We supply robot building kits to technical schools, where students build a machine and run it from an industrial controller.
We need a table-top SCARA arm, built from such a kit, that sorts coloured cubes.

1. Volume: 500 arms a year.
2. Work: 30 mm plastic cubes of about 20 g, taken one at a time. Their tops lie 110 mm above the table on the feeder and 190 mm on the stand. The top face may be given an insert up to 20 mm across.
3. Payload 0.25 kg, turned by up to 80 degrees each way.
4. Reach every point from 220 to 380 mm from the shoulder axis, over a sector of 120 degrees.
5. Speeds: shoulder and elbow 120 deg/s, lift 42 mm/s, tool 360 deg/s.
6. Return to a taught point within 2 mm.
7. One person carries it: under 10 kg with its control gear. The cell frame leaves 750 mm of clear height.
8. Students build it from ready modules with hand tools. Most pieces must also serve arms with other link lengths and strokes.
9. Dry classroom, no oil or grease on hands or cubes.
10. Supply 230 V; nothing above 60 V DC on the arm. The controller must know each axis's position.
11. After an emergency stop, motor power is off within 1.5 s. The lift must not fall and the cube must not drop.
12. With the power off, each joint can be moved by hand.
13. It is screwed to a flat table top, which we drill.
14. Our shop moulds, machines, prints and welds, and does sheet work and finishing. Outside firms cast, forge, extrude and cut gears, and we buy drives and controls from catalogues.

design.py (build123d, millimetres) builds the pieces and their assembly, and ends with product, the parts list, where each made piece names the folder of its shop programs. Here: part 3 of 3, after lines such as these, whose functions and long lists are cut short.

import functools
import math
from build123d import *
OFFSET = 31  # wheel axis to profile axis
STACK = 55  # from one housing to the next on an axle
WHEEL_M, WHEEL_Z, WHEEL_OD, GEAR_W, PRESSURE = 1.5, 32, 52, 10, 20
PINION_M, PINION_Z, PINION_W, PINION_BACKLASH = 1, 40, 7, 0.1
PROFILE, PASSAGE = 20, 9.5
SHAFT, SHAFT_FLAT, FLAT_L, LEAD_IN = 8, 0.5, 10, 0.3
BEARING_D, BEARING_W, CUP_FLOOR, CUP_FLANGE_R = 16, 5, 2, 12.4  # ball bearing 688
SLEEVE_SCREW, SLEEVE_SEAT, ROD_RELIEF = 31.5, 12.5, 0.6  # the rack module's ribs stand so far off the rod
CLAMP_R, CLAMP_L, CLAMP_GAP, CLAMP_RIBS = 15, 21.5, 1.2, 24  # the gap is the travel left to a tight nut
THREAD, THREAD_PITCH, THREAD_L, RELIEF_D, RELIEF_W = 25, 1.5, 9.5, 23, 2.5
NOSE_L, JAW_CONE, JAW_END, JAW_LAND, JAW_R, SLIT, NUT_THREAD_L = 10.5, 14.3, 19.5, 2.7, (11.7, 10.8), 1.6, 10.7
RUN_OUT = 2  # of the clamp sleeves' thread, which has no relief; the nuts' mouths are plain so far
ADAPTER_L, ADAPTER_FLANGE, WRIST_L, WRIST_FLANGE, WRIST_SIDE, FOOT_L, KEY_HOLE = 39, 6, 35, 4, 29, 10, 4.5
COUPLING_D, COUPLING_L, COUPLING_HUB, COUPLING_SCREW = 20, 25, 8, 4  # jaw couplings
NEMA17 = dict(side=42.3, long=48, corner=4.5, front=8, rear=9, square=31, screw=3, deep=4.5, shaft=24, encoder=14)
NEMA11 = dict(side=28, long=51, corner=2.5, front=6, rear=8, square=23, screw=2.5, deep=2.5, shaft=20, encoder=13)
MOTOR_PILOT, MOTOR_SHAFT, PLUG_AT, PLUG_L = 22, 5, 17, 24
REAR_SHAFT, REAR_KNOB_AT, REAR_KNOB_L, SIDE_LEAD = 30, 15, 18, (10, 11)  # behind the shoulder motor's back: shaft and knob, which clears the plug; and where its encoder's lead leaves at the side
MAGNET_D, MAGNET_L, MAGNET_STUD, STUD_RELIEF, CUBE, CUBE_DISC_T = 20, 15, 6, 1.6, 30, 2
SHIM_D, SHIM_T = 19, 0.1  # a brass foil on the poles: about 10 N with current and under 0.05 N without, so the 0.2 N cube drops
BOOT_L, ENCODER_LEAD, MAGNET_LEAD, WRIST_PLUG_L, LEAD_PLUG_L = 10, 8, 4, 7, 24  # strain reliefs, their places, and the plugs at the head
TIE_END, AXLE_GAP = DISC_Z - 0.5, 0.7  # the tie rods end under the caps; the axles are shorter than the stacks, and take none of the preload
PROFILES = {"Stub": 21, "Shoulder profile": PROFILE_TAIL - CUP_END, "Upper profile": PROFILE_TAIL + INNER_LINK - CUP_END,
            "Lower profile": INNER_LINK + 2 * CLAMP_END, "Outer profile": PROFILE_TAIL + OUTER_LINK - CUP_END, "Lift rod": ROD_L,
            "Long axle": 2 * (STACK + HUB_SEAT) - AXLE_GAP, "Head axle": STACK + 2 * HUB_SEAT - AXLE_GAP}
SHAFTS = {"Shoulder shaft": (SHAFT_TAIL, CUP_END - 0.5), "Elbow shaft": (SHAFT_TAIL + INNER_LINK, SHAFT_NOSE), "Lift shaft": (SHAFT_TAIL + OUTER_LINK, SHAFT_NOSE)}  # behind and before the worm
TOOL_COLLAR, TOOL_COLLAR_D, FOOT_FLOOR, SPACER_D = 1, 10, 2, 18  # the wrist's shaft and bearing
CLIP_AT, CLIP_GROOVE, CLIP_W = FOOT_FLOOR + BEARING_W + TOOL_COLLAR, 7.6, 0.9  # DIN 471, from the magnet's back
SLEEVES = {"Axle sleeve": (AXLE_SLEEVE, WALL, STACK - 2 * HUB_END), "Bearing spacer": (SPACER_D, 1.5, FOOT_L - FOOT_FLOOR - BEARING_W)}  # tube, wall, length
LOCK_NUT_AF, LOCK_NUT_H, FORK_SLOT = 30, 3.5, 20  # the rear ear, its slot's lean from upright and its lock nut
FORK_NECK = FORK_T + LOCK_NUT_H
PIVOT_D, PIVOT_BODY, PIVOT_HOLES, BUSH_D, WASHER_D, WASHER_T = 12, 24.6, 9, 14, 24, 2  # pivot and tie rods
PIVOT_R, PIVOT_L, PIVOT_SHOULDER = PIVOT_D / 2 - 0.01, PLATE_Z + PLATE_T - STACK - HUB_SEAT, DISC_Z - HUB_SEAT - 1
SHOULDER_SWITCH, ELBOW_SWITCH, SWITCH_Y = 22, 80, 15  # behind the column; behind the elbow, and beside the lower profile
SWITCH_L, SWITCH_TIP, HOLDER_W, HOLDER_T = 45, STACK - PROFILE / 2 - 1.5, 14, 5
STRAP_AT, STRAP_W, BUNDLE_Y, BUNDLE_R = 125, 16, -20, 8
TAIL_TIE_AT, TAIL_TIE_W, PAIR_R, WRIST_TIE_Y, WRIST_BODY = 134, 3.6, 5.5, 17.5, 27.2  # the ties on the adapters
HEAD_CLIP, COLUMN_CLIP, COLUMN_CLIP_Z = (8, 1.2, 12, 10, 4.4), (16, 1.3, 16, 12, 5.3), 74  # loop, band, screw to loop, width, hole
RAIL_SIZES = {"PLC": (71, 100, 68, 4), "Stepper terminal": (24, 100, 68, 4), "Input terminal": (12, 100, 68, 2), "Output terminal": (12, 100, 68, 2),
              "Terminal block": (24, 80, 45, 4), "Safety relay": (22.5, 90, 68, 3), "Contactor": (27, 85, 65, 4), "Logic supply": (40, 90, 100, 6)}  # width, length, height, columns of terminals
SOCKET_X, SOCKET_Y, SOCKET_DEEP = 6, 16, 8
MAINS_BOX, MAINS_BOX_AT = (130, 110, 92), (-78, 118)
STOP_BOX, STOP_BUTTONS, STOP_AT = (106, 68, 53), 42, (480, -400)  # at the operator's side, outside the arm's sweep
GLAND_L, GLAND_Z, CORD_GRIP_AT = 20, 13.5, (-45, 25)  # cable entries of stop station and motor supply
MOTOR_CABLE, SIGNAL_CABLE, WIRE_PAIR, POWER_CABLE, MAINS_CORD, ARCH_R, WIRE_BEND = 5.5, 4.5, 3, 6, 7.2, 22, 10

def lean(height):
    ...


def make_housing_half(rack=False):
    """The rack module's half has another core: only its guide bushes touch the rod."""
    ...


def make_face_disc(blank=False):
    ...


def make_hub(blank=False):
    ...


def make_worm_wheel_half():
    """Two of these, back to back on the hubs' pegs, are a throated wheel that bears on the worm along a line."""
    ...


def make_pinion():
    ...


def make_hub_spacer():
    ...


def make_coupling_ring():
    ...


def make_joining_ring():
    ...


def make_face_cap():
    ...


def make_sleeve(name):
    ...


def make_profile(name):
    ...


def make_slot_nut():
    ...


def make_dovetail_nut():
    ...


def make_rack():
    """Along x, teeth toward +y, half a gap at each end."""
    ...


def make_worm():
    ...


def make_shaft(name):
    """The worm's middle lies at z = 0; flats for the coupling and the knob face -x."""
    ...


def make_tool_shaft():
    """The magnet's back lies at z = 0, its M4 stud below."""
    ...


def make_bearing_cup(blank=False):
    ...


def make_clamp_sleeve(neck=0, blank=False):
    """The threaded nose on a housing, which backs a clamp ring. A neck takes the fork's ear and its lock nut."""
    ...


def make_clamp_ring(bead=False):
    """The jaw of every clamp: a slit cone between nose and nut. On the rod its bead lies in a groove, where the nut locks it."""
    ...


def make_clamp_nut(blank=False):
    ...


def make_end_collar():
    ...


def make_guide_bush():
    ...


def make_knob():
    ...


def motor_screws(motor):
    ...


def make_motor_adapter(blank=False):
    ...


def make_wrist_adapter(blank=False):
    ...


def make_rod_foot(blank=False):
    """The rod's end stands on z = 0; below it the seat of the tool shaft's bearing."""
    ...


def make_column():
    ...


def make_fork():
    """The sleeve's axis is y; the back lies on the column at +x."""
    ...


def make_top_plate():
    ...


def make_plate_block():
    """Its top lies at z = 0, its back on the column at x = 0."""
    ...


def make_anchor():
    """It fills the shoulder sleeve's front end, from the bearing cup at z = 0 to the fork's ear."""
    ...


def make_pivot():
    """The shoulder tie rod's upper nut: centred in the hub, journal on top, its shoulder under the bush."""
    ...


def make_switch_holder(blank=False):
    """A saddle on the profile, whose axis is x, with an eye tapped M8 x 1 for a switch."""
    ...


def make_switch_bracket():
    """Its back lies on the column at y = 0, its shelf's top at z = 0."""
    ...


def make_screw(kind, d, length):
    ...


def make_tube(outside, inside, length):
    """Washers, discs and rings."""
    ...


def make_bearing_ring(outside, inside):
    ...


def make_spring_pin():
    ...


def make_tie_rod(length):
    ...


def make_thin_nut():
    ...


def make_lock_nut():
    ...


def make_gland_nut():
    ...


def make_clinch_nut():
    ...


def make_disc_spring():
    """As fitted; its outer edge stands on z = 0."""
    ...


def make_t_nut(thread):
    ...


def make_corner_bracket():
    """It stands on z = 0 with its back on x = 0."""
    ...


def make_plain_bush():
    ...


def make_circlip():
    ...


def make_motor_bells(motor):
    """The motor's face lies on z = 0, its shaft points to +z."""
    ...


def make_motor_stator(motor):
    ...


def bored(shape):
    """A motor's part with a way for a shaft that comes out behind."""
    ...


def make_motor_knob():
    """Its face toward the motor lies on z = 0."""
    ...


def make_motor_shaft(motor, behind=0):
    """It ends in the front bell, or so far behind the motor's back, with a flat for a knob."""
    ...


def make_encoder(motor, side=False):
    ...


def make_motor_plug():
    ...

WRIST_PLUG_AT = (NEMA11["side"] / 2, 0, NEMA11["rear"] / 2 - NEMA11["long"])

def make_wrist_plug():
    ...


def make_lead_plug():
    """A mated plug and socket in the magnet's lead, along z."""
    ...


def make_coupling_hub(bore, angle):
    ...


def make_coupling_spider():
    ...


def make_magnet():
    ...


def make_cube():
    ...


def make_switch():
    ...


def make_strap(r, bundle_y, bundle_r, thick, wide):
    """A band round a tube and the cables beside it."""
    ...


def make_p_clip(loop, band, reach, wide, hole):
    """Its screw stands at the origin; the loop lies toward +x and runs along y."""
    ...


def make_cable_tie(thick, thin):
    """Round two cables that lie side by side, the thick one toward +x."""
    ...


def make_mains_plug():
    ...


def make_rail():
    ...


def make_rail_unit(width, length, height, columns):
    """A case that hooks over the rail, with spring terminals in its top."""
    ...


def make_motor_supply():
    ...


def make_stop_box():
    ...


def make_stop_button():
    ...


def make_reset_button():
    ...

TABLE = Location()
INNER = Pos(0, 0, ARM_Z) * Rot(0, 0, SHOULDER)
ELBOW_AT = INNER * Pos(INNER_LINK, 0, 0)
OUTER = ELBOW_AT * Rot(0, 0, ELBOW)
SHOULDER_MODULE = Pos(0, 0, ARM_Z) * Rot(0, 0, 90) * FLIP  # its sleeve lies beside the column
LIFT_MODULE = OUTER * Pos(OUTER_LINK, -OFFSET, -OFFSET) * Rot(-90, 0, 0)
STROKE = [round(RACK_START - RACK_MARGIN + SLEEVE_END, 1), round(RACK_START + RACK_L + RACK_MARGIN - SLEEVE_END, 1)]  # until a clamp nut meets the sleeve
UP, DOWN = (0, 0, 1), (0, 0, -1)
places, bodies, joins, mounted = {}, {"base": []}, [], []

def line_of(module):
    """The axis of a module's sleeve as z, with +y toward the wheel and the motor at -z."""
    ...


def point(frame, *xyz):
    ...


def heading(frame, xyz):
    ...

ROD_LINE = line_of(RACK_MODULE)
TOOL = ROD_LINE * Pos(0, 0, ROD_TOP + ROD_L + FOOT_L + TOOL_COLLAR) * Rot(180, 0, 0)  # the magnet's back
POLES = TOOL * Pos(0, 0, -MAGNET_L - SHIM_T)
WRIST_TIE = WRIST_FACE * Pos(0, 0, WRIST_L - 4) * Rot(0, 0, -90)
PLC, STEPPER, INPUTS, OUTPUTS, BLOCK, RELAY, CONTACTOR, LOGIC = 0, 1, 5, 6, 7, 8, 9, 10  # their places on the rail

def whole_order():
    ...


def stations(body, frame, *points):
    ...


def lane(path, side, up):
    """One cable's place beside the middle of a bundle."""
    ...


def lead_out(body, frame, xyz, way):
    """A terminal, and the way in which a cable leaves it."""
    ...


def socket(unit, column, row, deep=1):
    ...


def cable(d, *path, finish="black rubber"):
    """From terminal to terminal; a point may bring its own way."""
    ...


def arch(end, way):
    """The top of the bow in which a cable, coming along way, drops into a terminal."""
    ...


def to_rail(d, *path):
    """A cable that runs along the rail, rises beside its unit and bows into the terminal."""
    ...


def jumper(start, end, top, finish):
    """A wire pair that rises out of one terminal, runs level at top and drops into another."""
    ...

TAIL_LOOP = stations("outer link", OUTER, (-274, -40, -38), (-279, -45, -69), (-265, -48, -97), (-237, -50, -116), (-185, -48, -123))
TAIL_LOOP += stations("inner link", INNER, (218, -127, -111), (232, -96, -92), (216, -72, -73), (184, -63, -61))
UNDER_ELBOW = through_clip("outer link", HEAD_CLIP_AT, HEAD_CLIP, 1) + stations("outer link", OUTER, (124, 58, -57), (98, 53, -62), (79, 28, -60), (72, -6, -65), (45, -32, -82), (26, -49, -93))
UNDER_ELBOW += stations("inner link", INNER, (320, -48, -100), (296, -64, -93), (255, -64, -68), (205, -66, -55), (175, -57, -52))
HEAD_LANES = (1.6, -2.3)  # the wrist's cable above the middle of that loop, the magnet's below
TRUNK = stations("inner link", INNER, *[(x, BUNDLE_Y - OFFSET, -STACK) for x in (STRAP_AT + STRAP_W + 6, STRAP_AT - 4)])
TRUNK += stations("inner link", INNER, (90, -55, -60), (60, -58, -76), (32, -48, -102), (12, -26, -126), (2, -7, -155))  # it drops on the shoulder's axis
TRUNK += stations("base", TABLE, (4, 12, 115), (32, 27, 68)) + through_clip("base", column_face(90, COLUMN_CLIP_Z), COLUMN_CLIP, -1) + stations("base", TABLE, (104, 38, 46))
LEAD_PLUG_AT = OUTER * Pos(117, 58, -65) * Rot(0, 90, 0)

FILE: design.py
def cables():
    back = (0, 0, -1)

    def motor_ends(body, face):
        return lead_out(body, face, (-PLUG_AT, 0, 1 - NEMA17["long"] - PLUG_L), back), lead_out(body, face, (ENCODER_LEAD, 0, 1 - NEMA17["long"] - NEMA17["encoder"] - BOOT_L), back)

    def switch_end(k, body):
        return lead_out(body, places["Home switch"][k], (0, 0, -SWITCH_L), back)

    def trunk(side, up, start=0):
        return lane(TRUNK, side, up)[start:]

    def link(start, end, top, finish):
        return jumper(socket(*start, SOCKET_DEEP), socket(*end, SOCKET_DEEP), top, finish)

    (elbow_case, lift_case), (shoulder_case,) = places["Motor bells"], places["Shoulder motor bells"]
    elbow, shoulder, lift = motor_ends("inner link", elbow_case), motor_ends("base", shoulder_case), motor_ends("outer link", lift_case)
    side_lead = lead_out("base", shoulder_case, (SIDE_LEAD[0], 1 - SIDE_LEAD[1] - BOOT_L, -NEMA17["long"] - NEMA17["encoder"] / 2), (0, -1, 0))
    wrist = lead_out("rod", places["Wrist motor plug"][0] * Pos(*WRIST_PLUG_AT), (WRIST_PLUG_L - 1, 0, 0), (1, 0, 0))
    wrist_loop = stations("rod", OUTER, (124, 27, 158), (135, 40, 134), (154, 43, 113)) + [lead_out("rod", WRIST_TIE, (0, -WRIST_TIE_Y, z), UP) for z in (-1, TAIL_TIE_W + 1)]
    wrist_loop += stations("outer link", OUTER, (173, 74, 56), (194, 108, 10), (203, 118, -34), (200, 98, -62), (186, 67, -58))
    magnet = lead_out("tool", TOOL, (0, MAGNET_D / 2 + BOOT_L - 3, -MAGNET_LEAD), (0, 1, 0))
    magnet_loop = stations("rod", OUTER, (192, 36, -167), (195, 56, -158), (195, 82, -149), (190, 110, -139)) + stations("outer link", OUTER, (178, 120, -121), (173, 104, -99), (178, 78, -80), (177, 62, -63))
    magnet_lane = lane(UNDER_ELBOW, 0, HEAD_LANES[1])
    plug, coupler = (lead_out("outer link", LEAD_PLUG_AT, (0, 0, s * (LEAD_PLUG_L / 2 - 4)), (0, 0, s)) for s in (1, -1))
    on_tail = [(x, -OFFSET - CLAMP_R - PAIR_R, STACK) for x in (-TAIL_TIE_AT - TAIL_TIE_W, -TAIL_TIE_AT + TAIL_TIE_W)]
    behind_elbow = stations("inner link", INNER, (-251, -70, 54), (-229, -92, 52), (-195, -84, 52), (-160, -62, 54), *on_tail, (-100, -56, 55), (-60, -66, 50), (-25, -74, 34),
                            (-10, -76, 5), (-6, -72, -40), (0, -60, -88), (2, -34, -126))  # it stays above the shoulder's drive until it is beside the axis
    behind_shoulder = stations("base", TABLE, (33, 256, 296), (42, 256, 205), (70, 238, 112), (92, 196, 42))
    strip = Pos(*MAINS_BOX_AT) * Pos(-30, -MAINS_BOX[1] / 2 - 8, MAINS_BOX[2] / 2 + 15)
    inlet = lead_out("base", Pos(*MAINS_BOX_AT), (CORD_GRIP_AT[0], MAINS_BOX[1] / 2 + GLAND_L / 2, CORD_GRIP_AT[1]), (0, 1, 0))
    stop, relay, ahead = lead_out("base", Pos(*STOP_AT), (0, STOP_BOX[1] / 2 + GLAND_L / 2, GLAND_Z), (0, 1, 0)), socket(RELAY, 1, 0), Vector(0, 1)
    on_table = functools.partial(stations, "base", TABLE)
    lying = on_table(*[(x, y, POWER_CABLE / 2 + 1.5) for x, y in ((STOP_AT[0], -280), (STOP_AT[0], -180), (STOP_AT[0], -80), (450, 0), (390, 24))], (340, 28, 12))  # along the table's edge
    return [
        to_rail(MOTOR_CABLE, shoulder[0], *lane(behind_shoulder, 3, 0), socket(STEPPER, 1, 3)),
        to_rail(SIGNAL_CABLE, side_lead, lead_out("base", TABLE, (75, 210, 321), DOWN), *on_table((84, 236, 110)), lane(behind_shoulder, -3, 0)[3], socket(STEPPER, 3, 3)),
        to_rail(MOTOR_CABLE, elbow[0], *lane(behind_elbow, 0, 2.4), *trunk(0.7, 5.2, 6), socket(STEPPER + 1, 0, 0)),
        to_rail(SIGNAL_CABLE, elbow[1], *stations("inner link", INNER, (-247, -40, 50)), *lane(behind_elbow, 0, -2.8), *trunk(5.1, 2.7, 6), socket(STEPPER + 1, 2, 0)),
        to_rail(MOTOR_CABLE, lift[0], *stations("outer link", OUTER, (-254, -34, 2)), *lane(TAIL_LOOP, 2.6, 0), *trunk(-3.6, -3.8), socket(STEPPER + 2, 0, 0)),
        to_rail(SIGNAL_CABLE, lift[1], *stations("outer link", OUTER, (-250, -36, -16)), *lane(TAIL_LOOP, -2.6, 0), *trunk(1.1, -5.6), socket(STEPPER + 2, 2, 0)),
        to_rail(SIGNAL_CABLE, wrist, *wrist_loop, *lane(UNDER_ELBOW, 0, HEAD_LANES[0]), *trunk(-1.2, 0.6), socket(STEPPER + 3, 0, 0)),
        cable(WIRE_PAIR, magnet, *magnet_loop, *magnet_lane[:2], lead_out("outer link", LEAD_PLUG_AT, (0, 0, LEAD_PLUG_L / 2), back), plug),
        to_rail(WIRE_PAIR, coupler, lead_out("outer link", LEAD_PLUG_AT, (0, 0, -LEAD_PLUG_L / 2), back), *magnet_lane[4:], *trunk(2.5, -0.1), socket(OUTPUTS, 0, 0)),
        to_rail(SIGNAL_CABLE, switch_end(0, "inner link"), lead_out("inner link", INNER, (175, -47, -72), (-1, 0, 0)), *trunk(4.9, -3), socket(INPUTS, 0, 0)),
        to_rail(SIGNAL_CABLE, switch_end(1, "base"), *on_table((68, 44, 260), (40, 44, 180), (18, 32, 115)), *trunk(-5.7, 0.7, 8), socket(INPUTS, 1, 0)),
        cable(MAINS_CORD, lead_out("base", places["Mains plug"][0], (0, 0, 0), back), *on_table((-114, 237, 21), (-123, 214, 25)), inlet),
        to_rail(POWER_CABLE, lead_out("base", strip, (15, 0, 0), (0, -1, 0)), *on_table((-72, 28, 52), (-30, 34, 24), (10, 70, 12), (35, 125, 8), (62, 172, 8), (110, 188, 8)), socket(BLOCK, 0, 3)),
        cable(POWER_CABLE, stop, *lying, ("base", relay[1] - ahead * 2 * ARCH_R, Vector(UP)), arch(relay, ahead), relay),
        *[link((CONTACTOR, k // 2, 1 + k % 2), (STEPPER + 3 - k, 0, 1 + k % 2), 84 + 4 * k, "red rubber") for k in range(4)],
        link((BLOCK, 3, 0), (CONTACTOR, 3, 0), 96, "red rubber"),
        link((BLOCK, 0, 0), (LOGIC, 2, 0), 116, "red rubber"),
        link((LOGIC, 0, 3), (RELAY, 1, 3), 116, "blue rubber"),
        link((LOGIC, 1, 3), (PLC, 2, 2), 124, "blue rubber"),
        link((RELAY, 0, 3), (INPUTS, 1, 3), 84, "blue rubber"),  # instant contact
        link((RELAY, 2, 3), (CONTACTOR, 2, 3), 84, "blue rubber"),  # delayed contact and coil
        link((CONTACTOR, 2, 0), (RELAY, 2, 0), 84, "blue rubber"),  # mirror contact
    ]


if __name__ == "__main__":
    order = whole_order()

    def each(piece, shape):
        return [where * shape for where in places[piece]]

    assembly = Compound(children=[
        *each("Column", make_column()),  # Column
        *each("Corner bracket", make_corner_bracket()),  # Corner bracket
        *each("T nut", make_t_nut(6)),  # T nut
        *each("Column screw", make_screw("cap", 6, 16)),  # Column screw
        *each("Fork screw", make_screw("button", 6, 12)),  # Fork screw
        *each("Mount screw", make_screw("cap", 6, 35)),  # Mount screw
        *each("Block screw", make_screw("cap", 6, 40)),  # Block screw
        *each("Shoulder fork", make_fork()),  # Shoulder fork
        *each("Clinch nut", make_clinch_nut()),  # Clinch nut
        *each("Fork sleeve", make_clamp_sleeve(FORK_NECK)),  # Fork sleeve
        *each("Fork lock nut", make_gland_nut()),  # Fork lock nut
        *each("Anchor", make_anchor()),  # Anchor
        *each("Plate block", make_plate_block()),  # Plate block
        *each("Top plate", make_top_plate()),  # Top plate
        *each("Plate screw", make_screw("sunk", 4, 12)),  # Plate screw
        *each("Pivot", make_pivot()),  # Pivot
        *each("Pivot bush", make_plain_bush()),  # Pivot bush
        *each("Housing half", make_housing_half()),  # Housing half
        *each("Rack housing half", make_housing_half(rack=True)),  # Rack housing half
        *each("Face disc", make_face_disc()),  # Face disc
        *each("Face cap", make_face_cap()),  # Face cap
        *each("Cap screw", make_screw("sunk", 3, 10)),  # Cap screw
        *each("Rim screw", make_screw("pan", 3, 10)),  # Rim screw
        *each("Long rim screw", make_screw("pan", 3, 30)),  # Long rim screw
        *each("Head screw", make_screw("pan", 3, 65)),  # Head screw
        *each("Corner screw", make_screw("pan", 2.2, 9.5)),  # Corner screw
        *each("Sleeve screw", make_screw("button", 3, 6)),  # Sleeve screw
        *each("Locating screw", make_screw("button", 3, 8)),  # Locating screw
        *each("Slot nut", make_slot_nut()),  # Slot nut
        *each("Dovetail nut", make_dovetail_nut()),  # Dovetail nut
        *each("Hub", make_hub()),  # Hub
        *each("Hub spacer", make_hub_spacer()),  # Hub spacer
        *each("Worm wheel half", make_worm_wheel_half()),  # Worm wheel half
        *each("Pinion", make_pinion()),  # Pinion
        *each("Rack", make_rack()),  # Rack
        *each("Rack screw", make_screw("set", 3, 4)),  # Rack screw
        *each("Coupling ring", make_coupling_ring()),  # Coupling ring
        *each("Joining ring", make_joining_ring()),  # Joining ring
        *each("Axle sleeve", make_sleeve("Axle sleeve")),  # Axle sleeve
        *each("Tie rod", make_tie_rod(2 * (STACK + TIE_END))),  # Tie rod
        *each("Head tie rod", make_tie_rod(STACK + 2 * TIE_END)),  # Head tie rod
        *each("Tie washer", make_tube(WASHER_D, 8.4, WASHER_T)),  # Tie washer
        *each("Tie nut", make_lock_nut()),  # Tie nut
        *each("Disc spring", make_disc_spring()),  # Disc spring
        *each("Long axle", make_profile("Long axle")),  # Long axle
        *each("Head axle", make_profile("Head axle")),  # Head axle
        *each("Stub", make_profile("Stub")),  # Stub
        *each("Shoulder profile", make_profile("Shoulder profile")),  # Shoulder profile
        *each("Upper profile", make_profile("Upper profile")),  # Upper profile
        *each("Lower profile", make_profile("Lower profile")),  # Lower profile
        *each("Outer profile", make_profile("Outer profile")),  # Outer profile
        *each("Lift rod", make_profile("Lift rod")),  # Lift rod
        *each("Shoulder shaft", make_shaft("Shoulder shaft")),  # Shoulder shaft
        *each("Elbow shaft", make_shaft("Elbow shaft")),  # Elbow shaft
        *each("Lift shaft", make_shaft("Lift shaft")),  # Lift shaft
        *each("Tool shaft", make_tool_shaft()),  # Tool shaft
        *each("Worm", make_worm()),  # Worm
        *each("Worm pin", make_spring_pin()),  # Worm pin
        *each("Stop pin", make_spring_pin()),  # Stop pin
        *each("Bearing inner ring", make_bearing_ring(10.6, SHAFT)),  # Bearing inner ring
        *each("Bearing outer ring", make_bearing_ring(BEARING_D, 10.7)),  # Bearing outer ring
        *each("Bearing cup", make_bearing_cup()),  # Bearing cup
        *each("Bearing spacer", make_sleeve("Bearing spacer")),  # Bearing spacer
        *each("Clamp sleeve", make_clamp_sleeve()),  # Clamp sleeve
        *each("Clamp ring", make_clamp_ring()),  # Clamp ring
        *each("Rod ring", make_clamp_ring(bead=True)),  # Rod ring
        *each("Clamp nut", make_clamp_nut()),  # Clamp nut
        *each("End collar", make_end_collar()),  # End collar
        *each("Guide bush", make_guide_bush()),  # Guide bush
        *each("Adjusting knob", make_knob()),  # Adjusting knob
        *each("Knob screw", make_screw("set", 3, 8)),  # Knob screw
        *each("Motor adapter", make_motor_adapter()),  # Motor adapter
        *each("Wrist adapter", make_wrist_adapter()),  # Wrist adapter
        *each("Rod foot", make_rod_foot()),  # Rod foot
        *each("Motor bells", make_motor_bells(NEMA17)),  # Motor bells
        *each("Motor stator", make_motor_stator(NEMA17)),  # Motor stator
        *each("Motor shaft", make_motor_shaft(NEMA17)),  # Motor shaft
        *each("Motor encoder", make_encoder(NEMA17)),  # Motor encoder
        *each("Motor plug", make_motor_plug()),  # Motor plug
        *each("Shoulder motor bells", bored(make_motor_bells(NEMA17))),  # Shoulder motor bells
        *each("Shoulder motor stator", bored(make_motor_stator(NEMA17))),  # Shoulder motor stator
        *each("Shoulder motor shaft", make_motor_shaft(NEMA17, REAR_SHAFT)),  # Shoulder motor shaft
        *each("Shoulder motor encoder", bored(make_encoder(NEMA17, side=True))),  # Shoulder motor encoder
        *each("Shoulder motor plug", make_motor_plug()),  # Shoulder motor plug
        *each("Motor knob", make_motor_knob()),  # Motor knob
        *each("Motor screw", make_screw("cap", 3, 10)),  # Motor screw
        *each("Wrist motor bells", make_motor_bells(NEMA11)),  # Wrist motor bells
        *each("Wrist motor stator", make_motor_stator(NEMA11)),  # Wrist motor stator
        *each("Wrist motor shaft", make_motor_shaft(NEMA11)),  # Wrist motor shaft
        *each("Wrist motor encoder", make_encoder(NEMA11)),  # Wrist motor encoder
        *each("Wrist motor plug", make_wrist_plug()),  # Wrist motor plug
        *each("Wrist motor screw", make_screw("cap", 2.5, 6)),  # Wrist motor screw
        *each("Coupling hub 5", make_coupling_hub(MOTOR_SHAFT, 0)),  # Coupling hub 5
        *each("Coupling hub 8", make_coupling_hub(SHAFT, 90)),  # Coupling hub 8
        *each("Coupling spider", make_coupling_spider()),  # Coupling spider
        *each("Coupling screw", make_screw("set", 3, 6)),  # Coupling screw
        *each("Circlip", make_circlip()),  # Circlip
        *each("Tool washer", make_tube(TOOL_COLLAR_D, SHAFT + 0.1, CLIP_AT - BEARING_W)),  # Tool washer
        *each("Magnet", make_magnet()),  # Magnet
        *each("Magnet shim", make_tube(SHIM_D, 0, SHIM_T)),  # Magnet shim
        *each("Magnet plug", make_lead_plug()),  # Magnet plug
        *each("Cube", make_cube()),  # Cube
        *each("Cube disc", make_tube(MAGNET_D, 0, CUBE_DISC_T)),  # Cube disc
        *each("Switch holder", make_switch_holder()),  # Switch holder
        *each("Switch bracket", make_switch_bracket()),  # Switch bracket
        *each("Bracket screw", make_screw("button", 6, 12)),  # Bracket screw
        *each("Home switch", make_switch()),  # Home switch
        *each("Switch nut", make_thin_nut()),  # Switch nut

        *each("Cable strap", make_strap(PROFILE / 2, BUNDLE_Y, BUNDLE_R, 1.5, STRAP_W)),  # Cable strap
        *each("Tail tie", make_strap(CLAMP_R - 0.03, -CLAMP_R - PAIR_R, PAIR_R, 1.1, TAIL_TIE_W)),  # Tail tie
        *each("Wrist tie", make_strap(WRIST_BODY / 2 - lean(WRIST_L - 4), -WRIST_TIE_Y, SIGNAL_CABLE / 2, 1.1, TAIL_TIE_W)),  # Wrist tie
        *each("Head clip", make_p_clip(*HEAD_CLIP)),  # Head clip
        *each("Head clip screw", make_screw("pan", 3, 12)),  # Head clip screw
        *each("Column clip", make_p_clip(*COLUMN_CLIP)),  # Column clip
        *each("Column clip screw", make_screw("button", 5, 12)),  # Column clip screw
        *each("Clip nut", make_t_nut(5)),  # Clip nut
        *each("Cable tie", make_cable_tie(MOTOR_CABLE, SIGNAL_CABLE)),  # Cable tie
        *each("Lead tie", make_cable_tie(SIGNAL_CABLE, WIRE_PAIR)),  # Lead tie
        *each("Mains plug", make_mains_plug()),  # Mains plug
        *each("Mounting rail", make_rail()),  # Mounting rail
        *each("PLC", make_rail_unit(*RAIL_SIZES["PLC"])),  # PLC
        *each("Stepper terminal", make_rail_unit(*RAIL_SIZES["Stepper terminal"])),  # Stepper terminal
        *each("Input terminal", make_rail_unit(*RAIL_SIZES["Input terminal"])),  # Input terminal
        *each("Output terminal", make_rail_unit(*RAIL_SIZES["Output terminal"])),  # Output terminal
        *each("Terminal block", make_rail_unit(*RAIL_SIZES["Terminal block"])),  # Terminal block
        *each("Safety relay", make_rail_unit(*RAIL_SIZES["Safety relay"])),  # Safety relay
        *each("Contactor", make_rail_unit(*RAIL_SIZES["Contactor"])),  # Contactor
        *each("Logic supply", make_rail_unit(*RAIL_SIZES["Logic supply"])),  # Logic supply
        *each("Motor supply", make_motor_supply()),  # Motor supply
        *each("Stop box", make_stop_box()),  # Stop box
        *each("Stop button", make_stop_button()),  # Stop button
        *each("Reset button", make_reset_button()),  # Reset button
    ])

    def made(piece, material, finish, **more):
        return {piece: {"folder": piece.lower().replace(" ", "_"), "material": material, "finish": finish, **more}}

    def bought(piece, name, finish, material=None, grams=None, **more):
        return {piece: {"bought": name, "finish": finish, **({"material": material, "grams": grams} if material else {}), **more}}

    def thread(male, d, pitch, start, end):
        return {"male": male, "d": d, "pitch": pitch, "from": list(start), "to": list(end)}

    def nose_thread(z):
        return [thread(True, THREAD, THREAD_PITCH, (0, 0, z + RELIEF_W), (0, 0, z + THREAD_L))]

    def motor_threads(motor):
        return [thread(False, motor["screw"], {3: 0.5, 2.5: 0.45}[motor["screw"]], (x, y, 0), (x, y, -motor["deep"])) for x, y in motor_screws(motor)]

    def hinge(name, on, moves, frame, **more):
        return {"name": name, "type": "hinge", "on": on, "moves": moves, "at": point(frame, 0, 0, 0), "axis": heading(frame, UP), **more}

    NYLON, ACETAL, ALLOY = "PA6-GF30", "acetal (POM)", "aluminium 6063-T6"
    BLACK, TAN, DARK_STEEL = "#161618 plastic", "#c9b27a plastic", "blackened steel"
    MOTOR = "stepper motor NEMA 17, 42 x 48, 0.55 N m, 2 A, D shaft 5, with latched motor plug, and 500-line encoder with index, its lead in a strain relief"
    SHOULDER_MOTOR = "stepper motor NEMA 17, 42 x 48, 0.55 N m, 2 A, D shaft 5, 30 mm of it behind, with latched motor plug, and hollow-shaft 500-line encoder with index, its lead at the side in a strain relief"
    WRIST_MOTOR = "stepper motor NEMA 11, 28 x 51, 0.12 N m, 0.67 A, D shaft 5, with 500-line encoder with index, and latched plug"
    COUPLING = "jaw coupling D20 L25, bores 5 and 8, with elastomer spider"
    STOP = "emergency stop station 106 x 68, 40 mm head, latching, 2 NC, with reset button, 1 NO, and M20 gland"
    set_screw = [thread(False, 3, 0.5, (-COUPLING_D / 2, 0, COUPLING_SCREW), (-MOTOR_SHAFT / 2, 0, COUPLING_SCREW))]
    pieces = {}
    for entry in [
        *[made(p, NYLON, BLACK) for p in ("Housing half", "Rack housing half", "Hub spacer", "Coupling ring", "Joining ring", "Face cap", "Bearing cup", "End collar", "Adjusting knob")],
        made("Hub", "PBT-GF30", BLACK),  # it takes up no water, so its journal keeps its size
        made("Switch holder", NYLON, BLACK, threads=[thread(False, 8, 1, (0, SWITCH_Y, SLEEVE_SEAT), (0, SWITCH_Y, SLEEVE_SEAT - HOLDER_T))]),
        *[made(p, NYLON, BLACK, threads=nose_thread(z)) for p, z in (("Rod foot", 0), ("Motor adapter", ADAPTER_L), ("Wrist adapter", WRIST_L))],
        *[made(p, NYLON, BLACK, threads=[thread(True, THREAD, THREAD_PITCH, (0, 0, RUN_OUT), (0, 0, neck + THREAD_L))]) for p, neck in (("Clamp sleeve", 0), ("Fork sleeve", FORK_NECK))],
        *[made(p, NYLON, BLACK, flexible=True) for p in ("Clamp ring", "Rod ring")],
        made("Clamp nut", NYLON, BLACK, threads=[thread(False, THREAD, THREAD_PITCH, (0, 0, RUN_OUT), (0, 0, NUT_THREAD_L))]),
        *[made(p, ACETAL, TAN) for p in ("Face disc", "Worm wheel half", "Pinion", "Rack", "Guide bush")],
        *[made(p, ALLOY, "black anodised") for p in PROFILES],
        *[made(p, ALLOY, "aluminium") for p in ("Column", "Slot nut", "Dovetail nut", *SLEEVES)],
        *[made(p, "aluminium 6061-T6", "aluminium") for p in (*SHAFTS, "Tool shaft", "Top plate", "Plate block")],
        made("Worm", "stainless steel 303", "stainless steel"), made("Pivot", "stainless steel 303", "stainless steel", threads=[thread(False, 8, 1.25, (0, 0, 0), (0, 0, PIVOT_L))]),
        made("Anchor", "stainless steel 303", "stainless steel"), *[made(p, "structural steel S355", "#b9a262 zinc") for p in ("Shoulder fork", "Switch bracket")],
        bought("Corner bracket", "corner bracket 40 x 40 for slot 8, die-cast", "aluminium", "aluminium A380", 40),
        *[bought(p, f"T-slot nut for profile, slot 8, M{d}, drop-in with ball, steel", "zinc steel", "mild steel", grams, threads=[thread(False, d, pitch, (0, 0, 1.2), (0, 0, -6.4))])
          for p, d, pitch, grams in (("T nut", 6, 1, 13.8), ("Clip nut", 5, 0.8, 14.3))],
        *[bought(p, name, "zinc steel") for p, name in (("Column screw", "ISO4762 M6x16"), ("Mount screw", "ISO4762 M6x35"), ("Block screw", "ISO4762 M6x40"), ("Fork screw", "ISO7380 M6x12"),
                                                       ("Bracket screw", "ISO7380 M6x12"), ("Clinch nut", "CLINCH M6"), ("Plate screw", "ISO10642 M4x12"), ("Sleeve screw", "ISO7380 M3x6"),
                                                       ("Locating screw", "ISO7380 M3x8"), ("Motor screw", "ISO4762 M3x10"), ("Wrist motor screw", "ISO4762 M2.5x6"), ("Knob screw", "ISO4026 M3x8"),
                                                       ("Tie rod", "ROD M8x159"), ("Head tie rod", "ROD M8x104"), ("Tie nut", "ISO7040 M8"), ("Switch nut", "ISO4035 M8x1"), ("Column clip screw", "ISO7380 M5x12"))],
        *[bought(p, name, DARK_STEEL) for p, name in (("Rim screw", "TAPPING 3x10"), ("Long rim screw", "TAPPING 3x30"), ("Head screw", "TAPPING 3x65"), ("Head clip screw", "TAPPING 3x12"),
                                                     ("Corner screw", "TAPPING 2.2x9.5"), ("Coupling screw", "ISO4026 M3x6"), ("Rack screw", "ISO4026 M3x4"))],
        bought("Cap screw", "countersunk thread-forming screw for plastics 3 x 10", DARK_STEEL, "steel", 0.5, threads=[thread(True, 3, -1.35, (0, 0, -1.5), (0, 0, -10))]),
        *[bought(p, "slotted spring pin ISO 8752 2 x 10, heavy duty, 2.82 kN", DARK_STEEL, "spring steel", 0.15, flexible=True) for p in ("Worm pin", "Stop pin")],
        bought("Disc spring", "disc spring washer EN 16983 23 x 8.2 x 0.9, 1.7 high, 920 N", DARK_STEEL, "spring steel", 2.5),
        bought("Fork lock nut", "hex lock nut M25x1.5, 30 across flats, 3.5 high", "nickel", "brass", 9.5, threads=[thread(False, THREAD, THREAD_PITCH, (0, 0, 0), (0, 0, LOCK_NUT_H))]),
        bought("Bearing inner ring", "BEARING 688", "steel"), bought("Bearing outer ring", "BEARING 688", "steel"),  # 688 ZZ: with shields, 5 wide
        bought("Tie washer", "large or penny washer ISO7093 M8, 24 x 2, zinc steel", "zinc steel", "mild steel", 6.2),
        bought("Tool washer", "spacer sleeve 8 x 10 x 3, steel", "zinc steel", "mild steel", 0.6),
        bought("Circlip", "shaft circlip DIN 471 8 x 0.8, groove 7.6 x 0.9", DARK_STEEL, "spring steel", 0.2, flexible=True),
        bought("Pivot bush", "flanged plain bush 12 x 14 x 6, flange 20, plastic", BLACK, "PA6", 0.6),
        bought("Motor bells", MOTOR, "aluminium", "die-cast aluminium", 53, threads=motor_threads(NEMA17)), bought("Motor stator", MOTOR, "black paint", "laminated steel", 313),
        bought("Motor shaft", MOTOR, "ground steel", "stainless steel 303", 4), bought("Motor encoder", MOTOR, BLACK, "PC", 20), bought("Motor plug", MOTOR, "white plastic", "PA6", 4),
        bought("Shoulder motor bells", SHOULDER_MOTOR, "aluminium", "die-cast aluminium", 53, threads=motor_threads(NEMA17)), bought("Shoulder motor stator", SHOULDER_MOTOR, "black paint", "laminated steel", 307),
        bought("Shoulder motor shaft", SHOULDER_MOTOR, "ground steel", "stainless steel 303", 15), bought("Shoulder motor encoder", SHOULDER_MOTOR, BLACK, "PC", 20),
        bought("Shoulder motor plug", SHOULDER_MOTOR, "white plastic", "PA6", 4),
        bought("Motor knob", "knurled aluminium knob 20 x 18, bore 5, tapped M3 for a set screw", "aluminium", "aluminium", 14, threads=set_screw),
        bought("Wrist motor bells", WRIST_MOTOR, "black paint", "die-cast aluminium", 24, threads=motor_threads(NEMA11)), bought("Wrist motor stator", WRIST_MOTOR, "black paint", "laminated steel", 168),
        bought("Wrist motor shaft", WRIST_MOTOR, "ground steel", "stainless steel 303", 4), bought("Wrist motor encoder", WRIST_MOTOR, BLACK, "PC", 15), bought("Wrist motor plug", WRIST_MOTOR, BLACK, "PA6", 1),
        bought("Coupling hub 5", COUPLING, "aluminium", "aluminium", 8, threads=set_screw), bought("Coupling hub 8", COUPLING, "aluminium", "aluminium", 7, threads=set_screw),
        bought("Coupling spider", COUPLING, "red plastic", "TPU", 1.3),
        bought("Magnet", "electric holding magnet 20 x 15, 24 V 3 W, 25 N, M4, its lead in a strain relief", "zinc steel", "steel", 25, threads=[thread(False, 4, 0.7, (0, 0, 0), (0, 0, -MAGNET_STUD - 2))]),
        bought("Magnet shim", "self-adhesive brass shim disc 19 x 0.1", "brass", "brass", 0.24), bought("Magnet plug", "in-line plug and socket, 2 poles, keyed, 24 V 2 A", BLACK, "PA6", 1.2),
        bought("Cube", "sorting cube 30 mm", "#c0202a plastic", "PLA", 15, prop=True), bought("Cube disc", "steel counter disc 20 x 2 for holding magnets", "zinc steel", "mild steel", 4.9, prop=True),
        bought("Home switch", "inductive proximity switch M8 x 45, factor 1, 4 mm range, PNP, 10 to 30 V, 100 mA", "nickel", "brass", 15, threads=[thread(True, 8, 1, (0, 0, -2), (0, 0, -SWITCH_L))]),
        bought("Cable strap", "hook-and-loop cable strap 16 mm", "#4f7d1c plastic", "fabric", 2),
        *[bought(p, "cable tie 3 mm, cut off at its head", BLACK, "PA6", 0.2) for p in ("Cable tie", "Lead tie")],
        *[bought(p, "cable tie 3.6 mm, cut off at its head", finish, "PA6", 0.5) for p, finish in (("Tail tie", BLACK), ("Wrist tie", "#1d4a2a plastic"))],
        bought("Head clip", "nylon P-clip 8 mm, 10 wide, M4, black", BLACK, "PA6", 0.75, flexible=True), bought("Column clip", "nylon P-clip 16 mm, 12 wide, M5, black", BLACK, "PA6", 1.6, flexible=True),
        bought("Mains plug", "European mains plug CEE 7/7 with earth, 230 V 10 A, on its cord 3 x 1 mm2", BLACK, "PVC", 45),
        bought("Mounting rail", "top-hat rail 35 x 7.5, EN 60715", "zinc steel", "steel", 100),
        bought("PLC", "embedded PLC for the rail, 24 V 4 W, with terminal bus", "#c9cbc8 plastic", "PC", 250),
        bought("Stepper terminal", "stepper motor terminal 48 V 3.5 A with encoder input", "#c9cbc8 plastic", "PC", 90),
        bought("Input terminal", "digital input terminal, 8 x 24 V", "#c9cbc8 plastic", "PC", 55),
        bought("Output terminal", "digital output terminal, 8 x 24 V 0.5 A, with freewheel diodes", "#c9cbc8 plastic", "PC", 55),
        bought("Terminal block", "distribution terminal block with 4 A fuse, 48 V", "grey plastic", "PA6", 60),
        bought("Safety relay", "safety relay for emergency stop, two channels, monitored reset, instant and 1 s delayed contacts, 24 V 2 W", "yellow plastic", "PA6", 170),
        bought("Contactor", "contactor for the rail, 27 wide, 2 NO 20 A and 1 NC mirror contact, coil 24 V 2 W", "#c9cbc8 plastic", "PA6", 160),
        bought("Logic supply", "rail power supply, 48 V DC in, 24 V 60 W, 2.5 A out", "#7fa6b8 plastic", "PC", 330),
        bought("Motor supply", "enclosed power supply 48 V 350 W, 7.3 A, class I with earthed case, mains fuse and cord grip", "#2a2c2f paint", "steel", 950),
        bought("Stop box", STOP, "yellow plastic", "PC", 170), bought("Stop button", STOP, "red plastic", "PA6", 30), bought("Reset button", STOP, "blue plastic", "PA6", 10),
    ]:
        pieces.update(entry)

    product = {
        "name": "SCARA sorting arm from a modular worm gear kit",
        "yearly": 500,
        "pieces": pieces,
        "bodies": bodies,
        "joins": joins,  # pivot, magnet stud, set screws and all screws in slot nuts and anchor also take threadlocker
        "joints": [
            hinge("shoulder", "base", "inner link", INNER, range=[-85, 75]),
            hinge("elbow", "inner link", "outer link", OUTER, range=[-40, 75]),  # 11 deg short of straight, where the lift motor's cables come near the shoulder
            {"name": "lift", "type": "slide", "on": "outer link", "moves": "rod", "at": point(ROD_LINE, 0, 0, 0), "axis": list(UP), "range": STROKE},
            hinge("wrist", "rod", "tool", TOOL, range=[-90, 90]),
            hinge("shoulder worm", "base", "shoulder worm", line_of(SHOULDER_MODULE)),
            hinge("elbow worm", "inner link", "elbow worm", line_of(ELBOW_AT * Pos(0, 0, STACK))),
            hinge("pinion", "outer link", "head axle", LIFT_MODULE),
            hinge("lift worm", "outer link", "lift worm", line_of(LIFT_MODULE)),
        ],
        "couples": [
            {"follows": "shoulder worm", "drive": "shoulder", "ratio": WHEEL_Z, "between": ["Worm-2", "Worm wheel half-3"]},
            {"follows": "elbow worm", "drive": "elbow", "ratio": -WHEEL_Z, "between": ["Worm-1", "Worm wheel half-1"]},
            {"follows": "pinion", "drive": "lift", "ratio": -360 / (math.pi * PINION_M * PINION_Z), "between": ["Pinion-1", "Rack-3"]},  # it meshes with each of the four racks in turn
            {"follows": "lift worm", "drive": "pinion", "ratio": -WHEEL_Z, "between": ["Worm-3", "Worm wheel half-5"]},
        ],
        "drives": [  # the gear modules' limits; the motors could give more
            {"joint": "shoulder", "by": ["Shoulder motor stator-1", "Shoulder motor shaft-1"], "rated": 2.5, "peak": 5, "speed": 120},
            {"joint": "elbow", "by": ["Motor stator-1", "Motor shaft-1"], "rated": 2.5, "peak": 5, "speed": 120},
            {"joint": "lift", "by": ["Motor stator-2", "Motor shaft-2"], "rated": 25, "peak": 50, "speed": 42},
            {"joint": "wrist", "by": ["Wrist motor stator-1", "Wrist motor shaft-1"], "rated": 0.06, "peak": 0.12, "speed": 360},
        ],
        "tools": [{"on": "Magnet-1", "at": point(POLES, 0, 0, 0), "payload_kg": 0.25}],
        # Mains 230 V: plug and three-core cord, through the cord grip to the motor supply's fuse and the earth stud of its case. Nothing else carries mains.
        # 48 V rail, 7.3 A: motor supply, two-core cable, 4 A fuse in the terminal block; from there a red pair to the logic supply and one to the contactor.
        # Motor rail 48 V: both poles of the contactor, and a red pair to each stepper terminal.
        # Logic rail 24 V 2.5 A: logic supply, a blue pair to the safety relay and one to the PLC, whose bus feeds all terminals. It stays on after a stop, so the magnet keeps its part.
        # Stop circuit: one six-core cable from the stop station to the safety relay, a pair for each NC contact and one for the reset button. The relay finds a short or a break in either channel.
        # Its instant contact opens input 3, and the drives ramp down in 0.6 s (under 150 N on the wheels' teeth). Its delayed contact drops the contactor's coil after 1 s, whatever the PLC does.
        # The relay closes again only on the reset button, and only if the contactor's mirror contact shows that its poles have opened.
        # Shoulder, elbow and lift motors: stepper terminals 1 to 3 (3.5 A), each by a 4 x 0.5 mm2 cable; each encoder by a screened cable to the same terminal.
        # Their currents are set to 1.6, 1.6 and 0.3 A, which limits the joints to their peak ratings. Without current, the motors' detents hold the rod through the worm.
        # Wrist motor (0.67 A) and its encoder: one plugged hybrid cable to stepper terminal 4.
        # Elbow and shoulder home switches (PNP): three-core cables to inputs 1 and 2. Both joints home toward their negative ends, where the switches lie; a covered switch is left the other way first.
        # The lift homes upward on its stop at half current, the wrist on its stop pin, and each then on its encoder's index. Every point is reached from one side at creep speed, which takes up the gears' play.
        # Magnet (0.13 A): two-core cable, with a plug behind the head, to output 1 (0.5 A).
        "cables": cables(),
        "order": order,
        "show": [
            {"move": {"lift": 40}, "seconds": 1, "steady": True},
            {"move": {"shoulder": -35, "elbow": 24, "wrist": 60}, "seconds": 0.8},
            {"move": {"lift": -22}, "seconds": 1.5, "steady": True},
            {"move": {"lift": 20}, "seconds": 1, "steady": True},
            {"move": {"shoulder": 45, "elbow": -35, "wrist": -60}, "seconds": 1.3},
            {"move": {"shoulder": 0, "elbow": 0, "wrist": 0, "lift": 0}, "seconds": 0.9},
        ],
        "carries": [{"on": ["Magnet-1"], "newtons": 2.5}],
        "stands": False,
        "mounted": mounted,  # each is screwed to the table; those screws belong to the cell and aren't drawn
        "spec": {"grams": 8000, "volts": 48},
    }
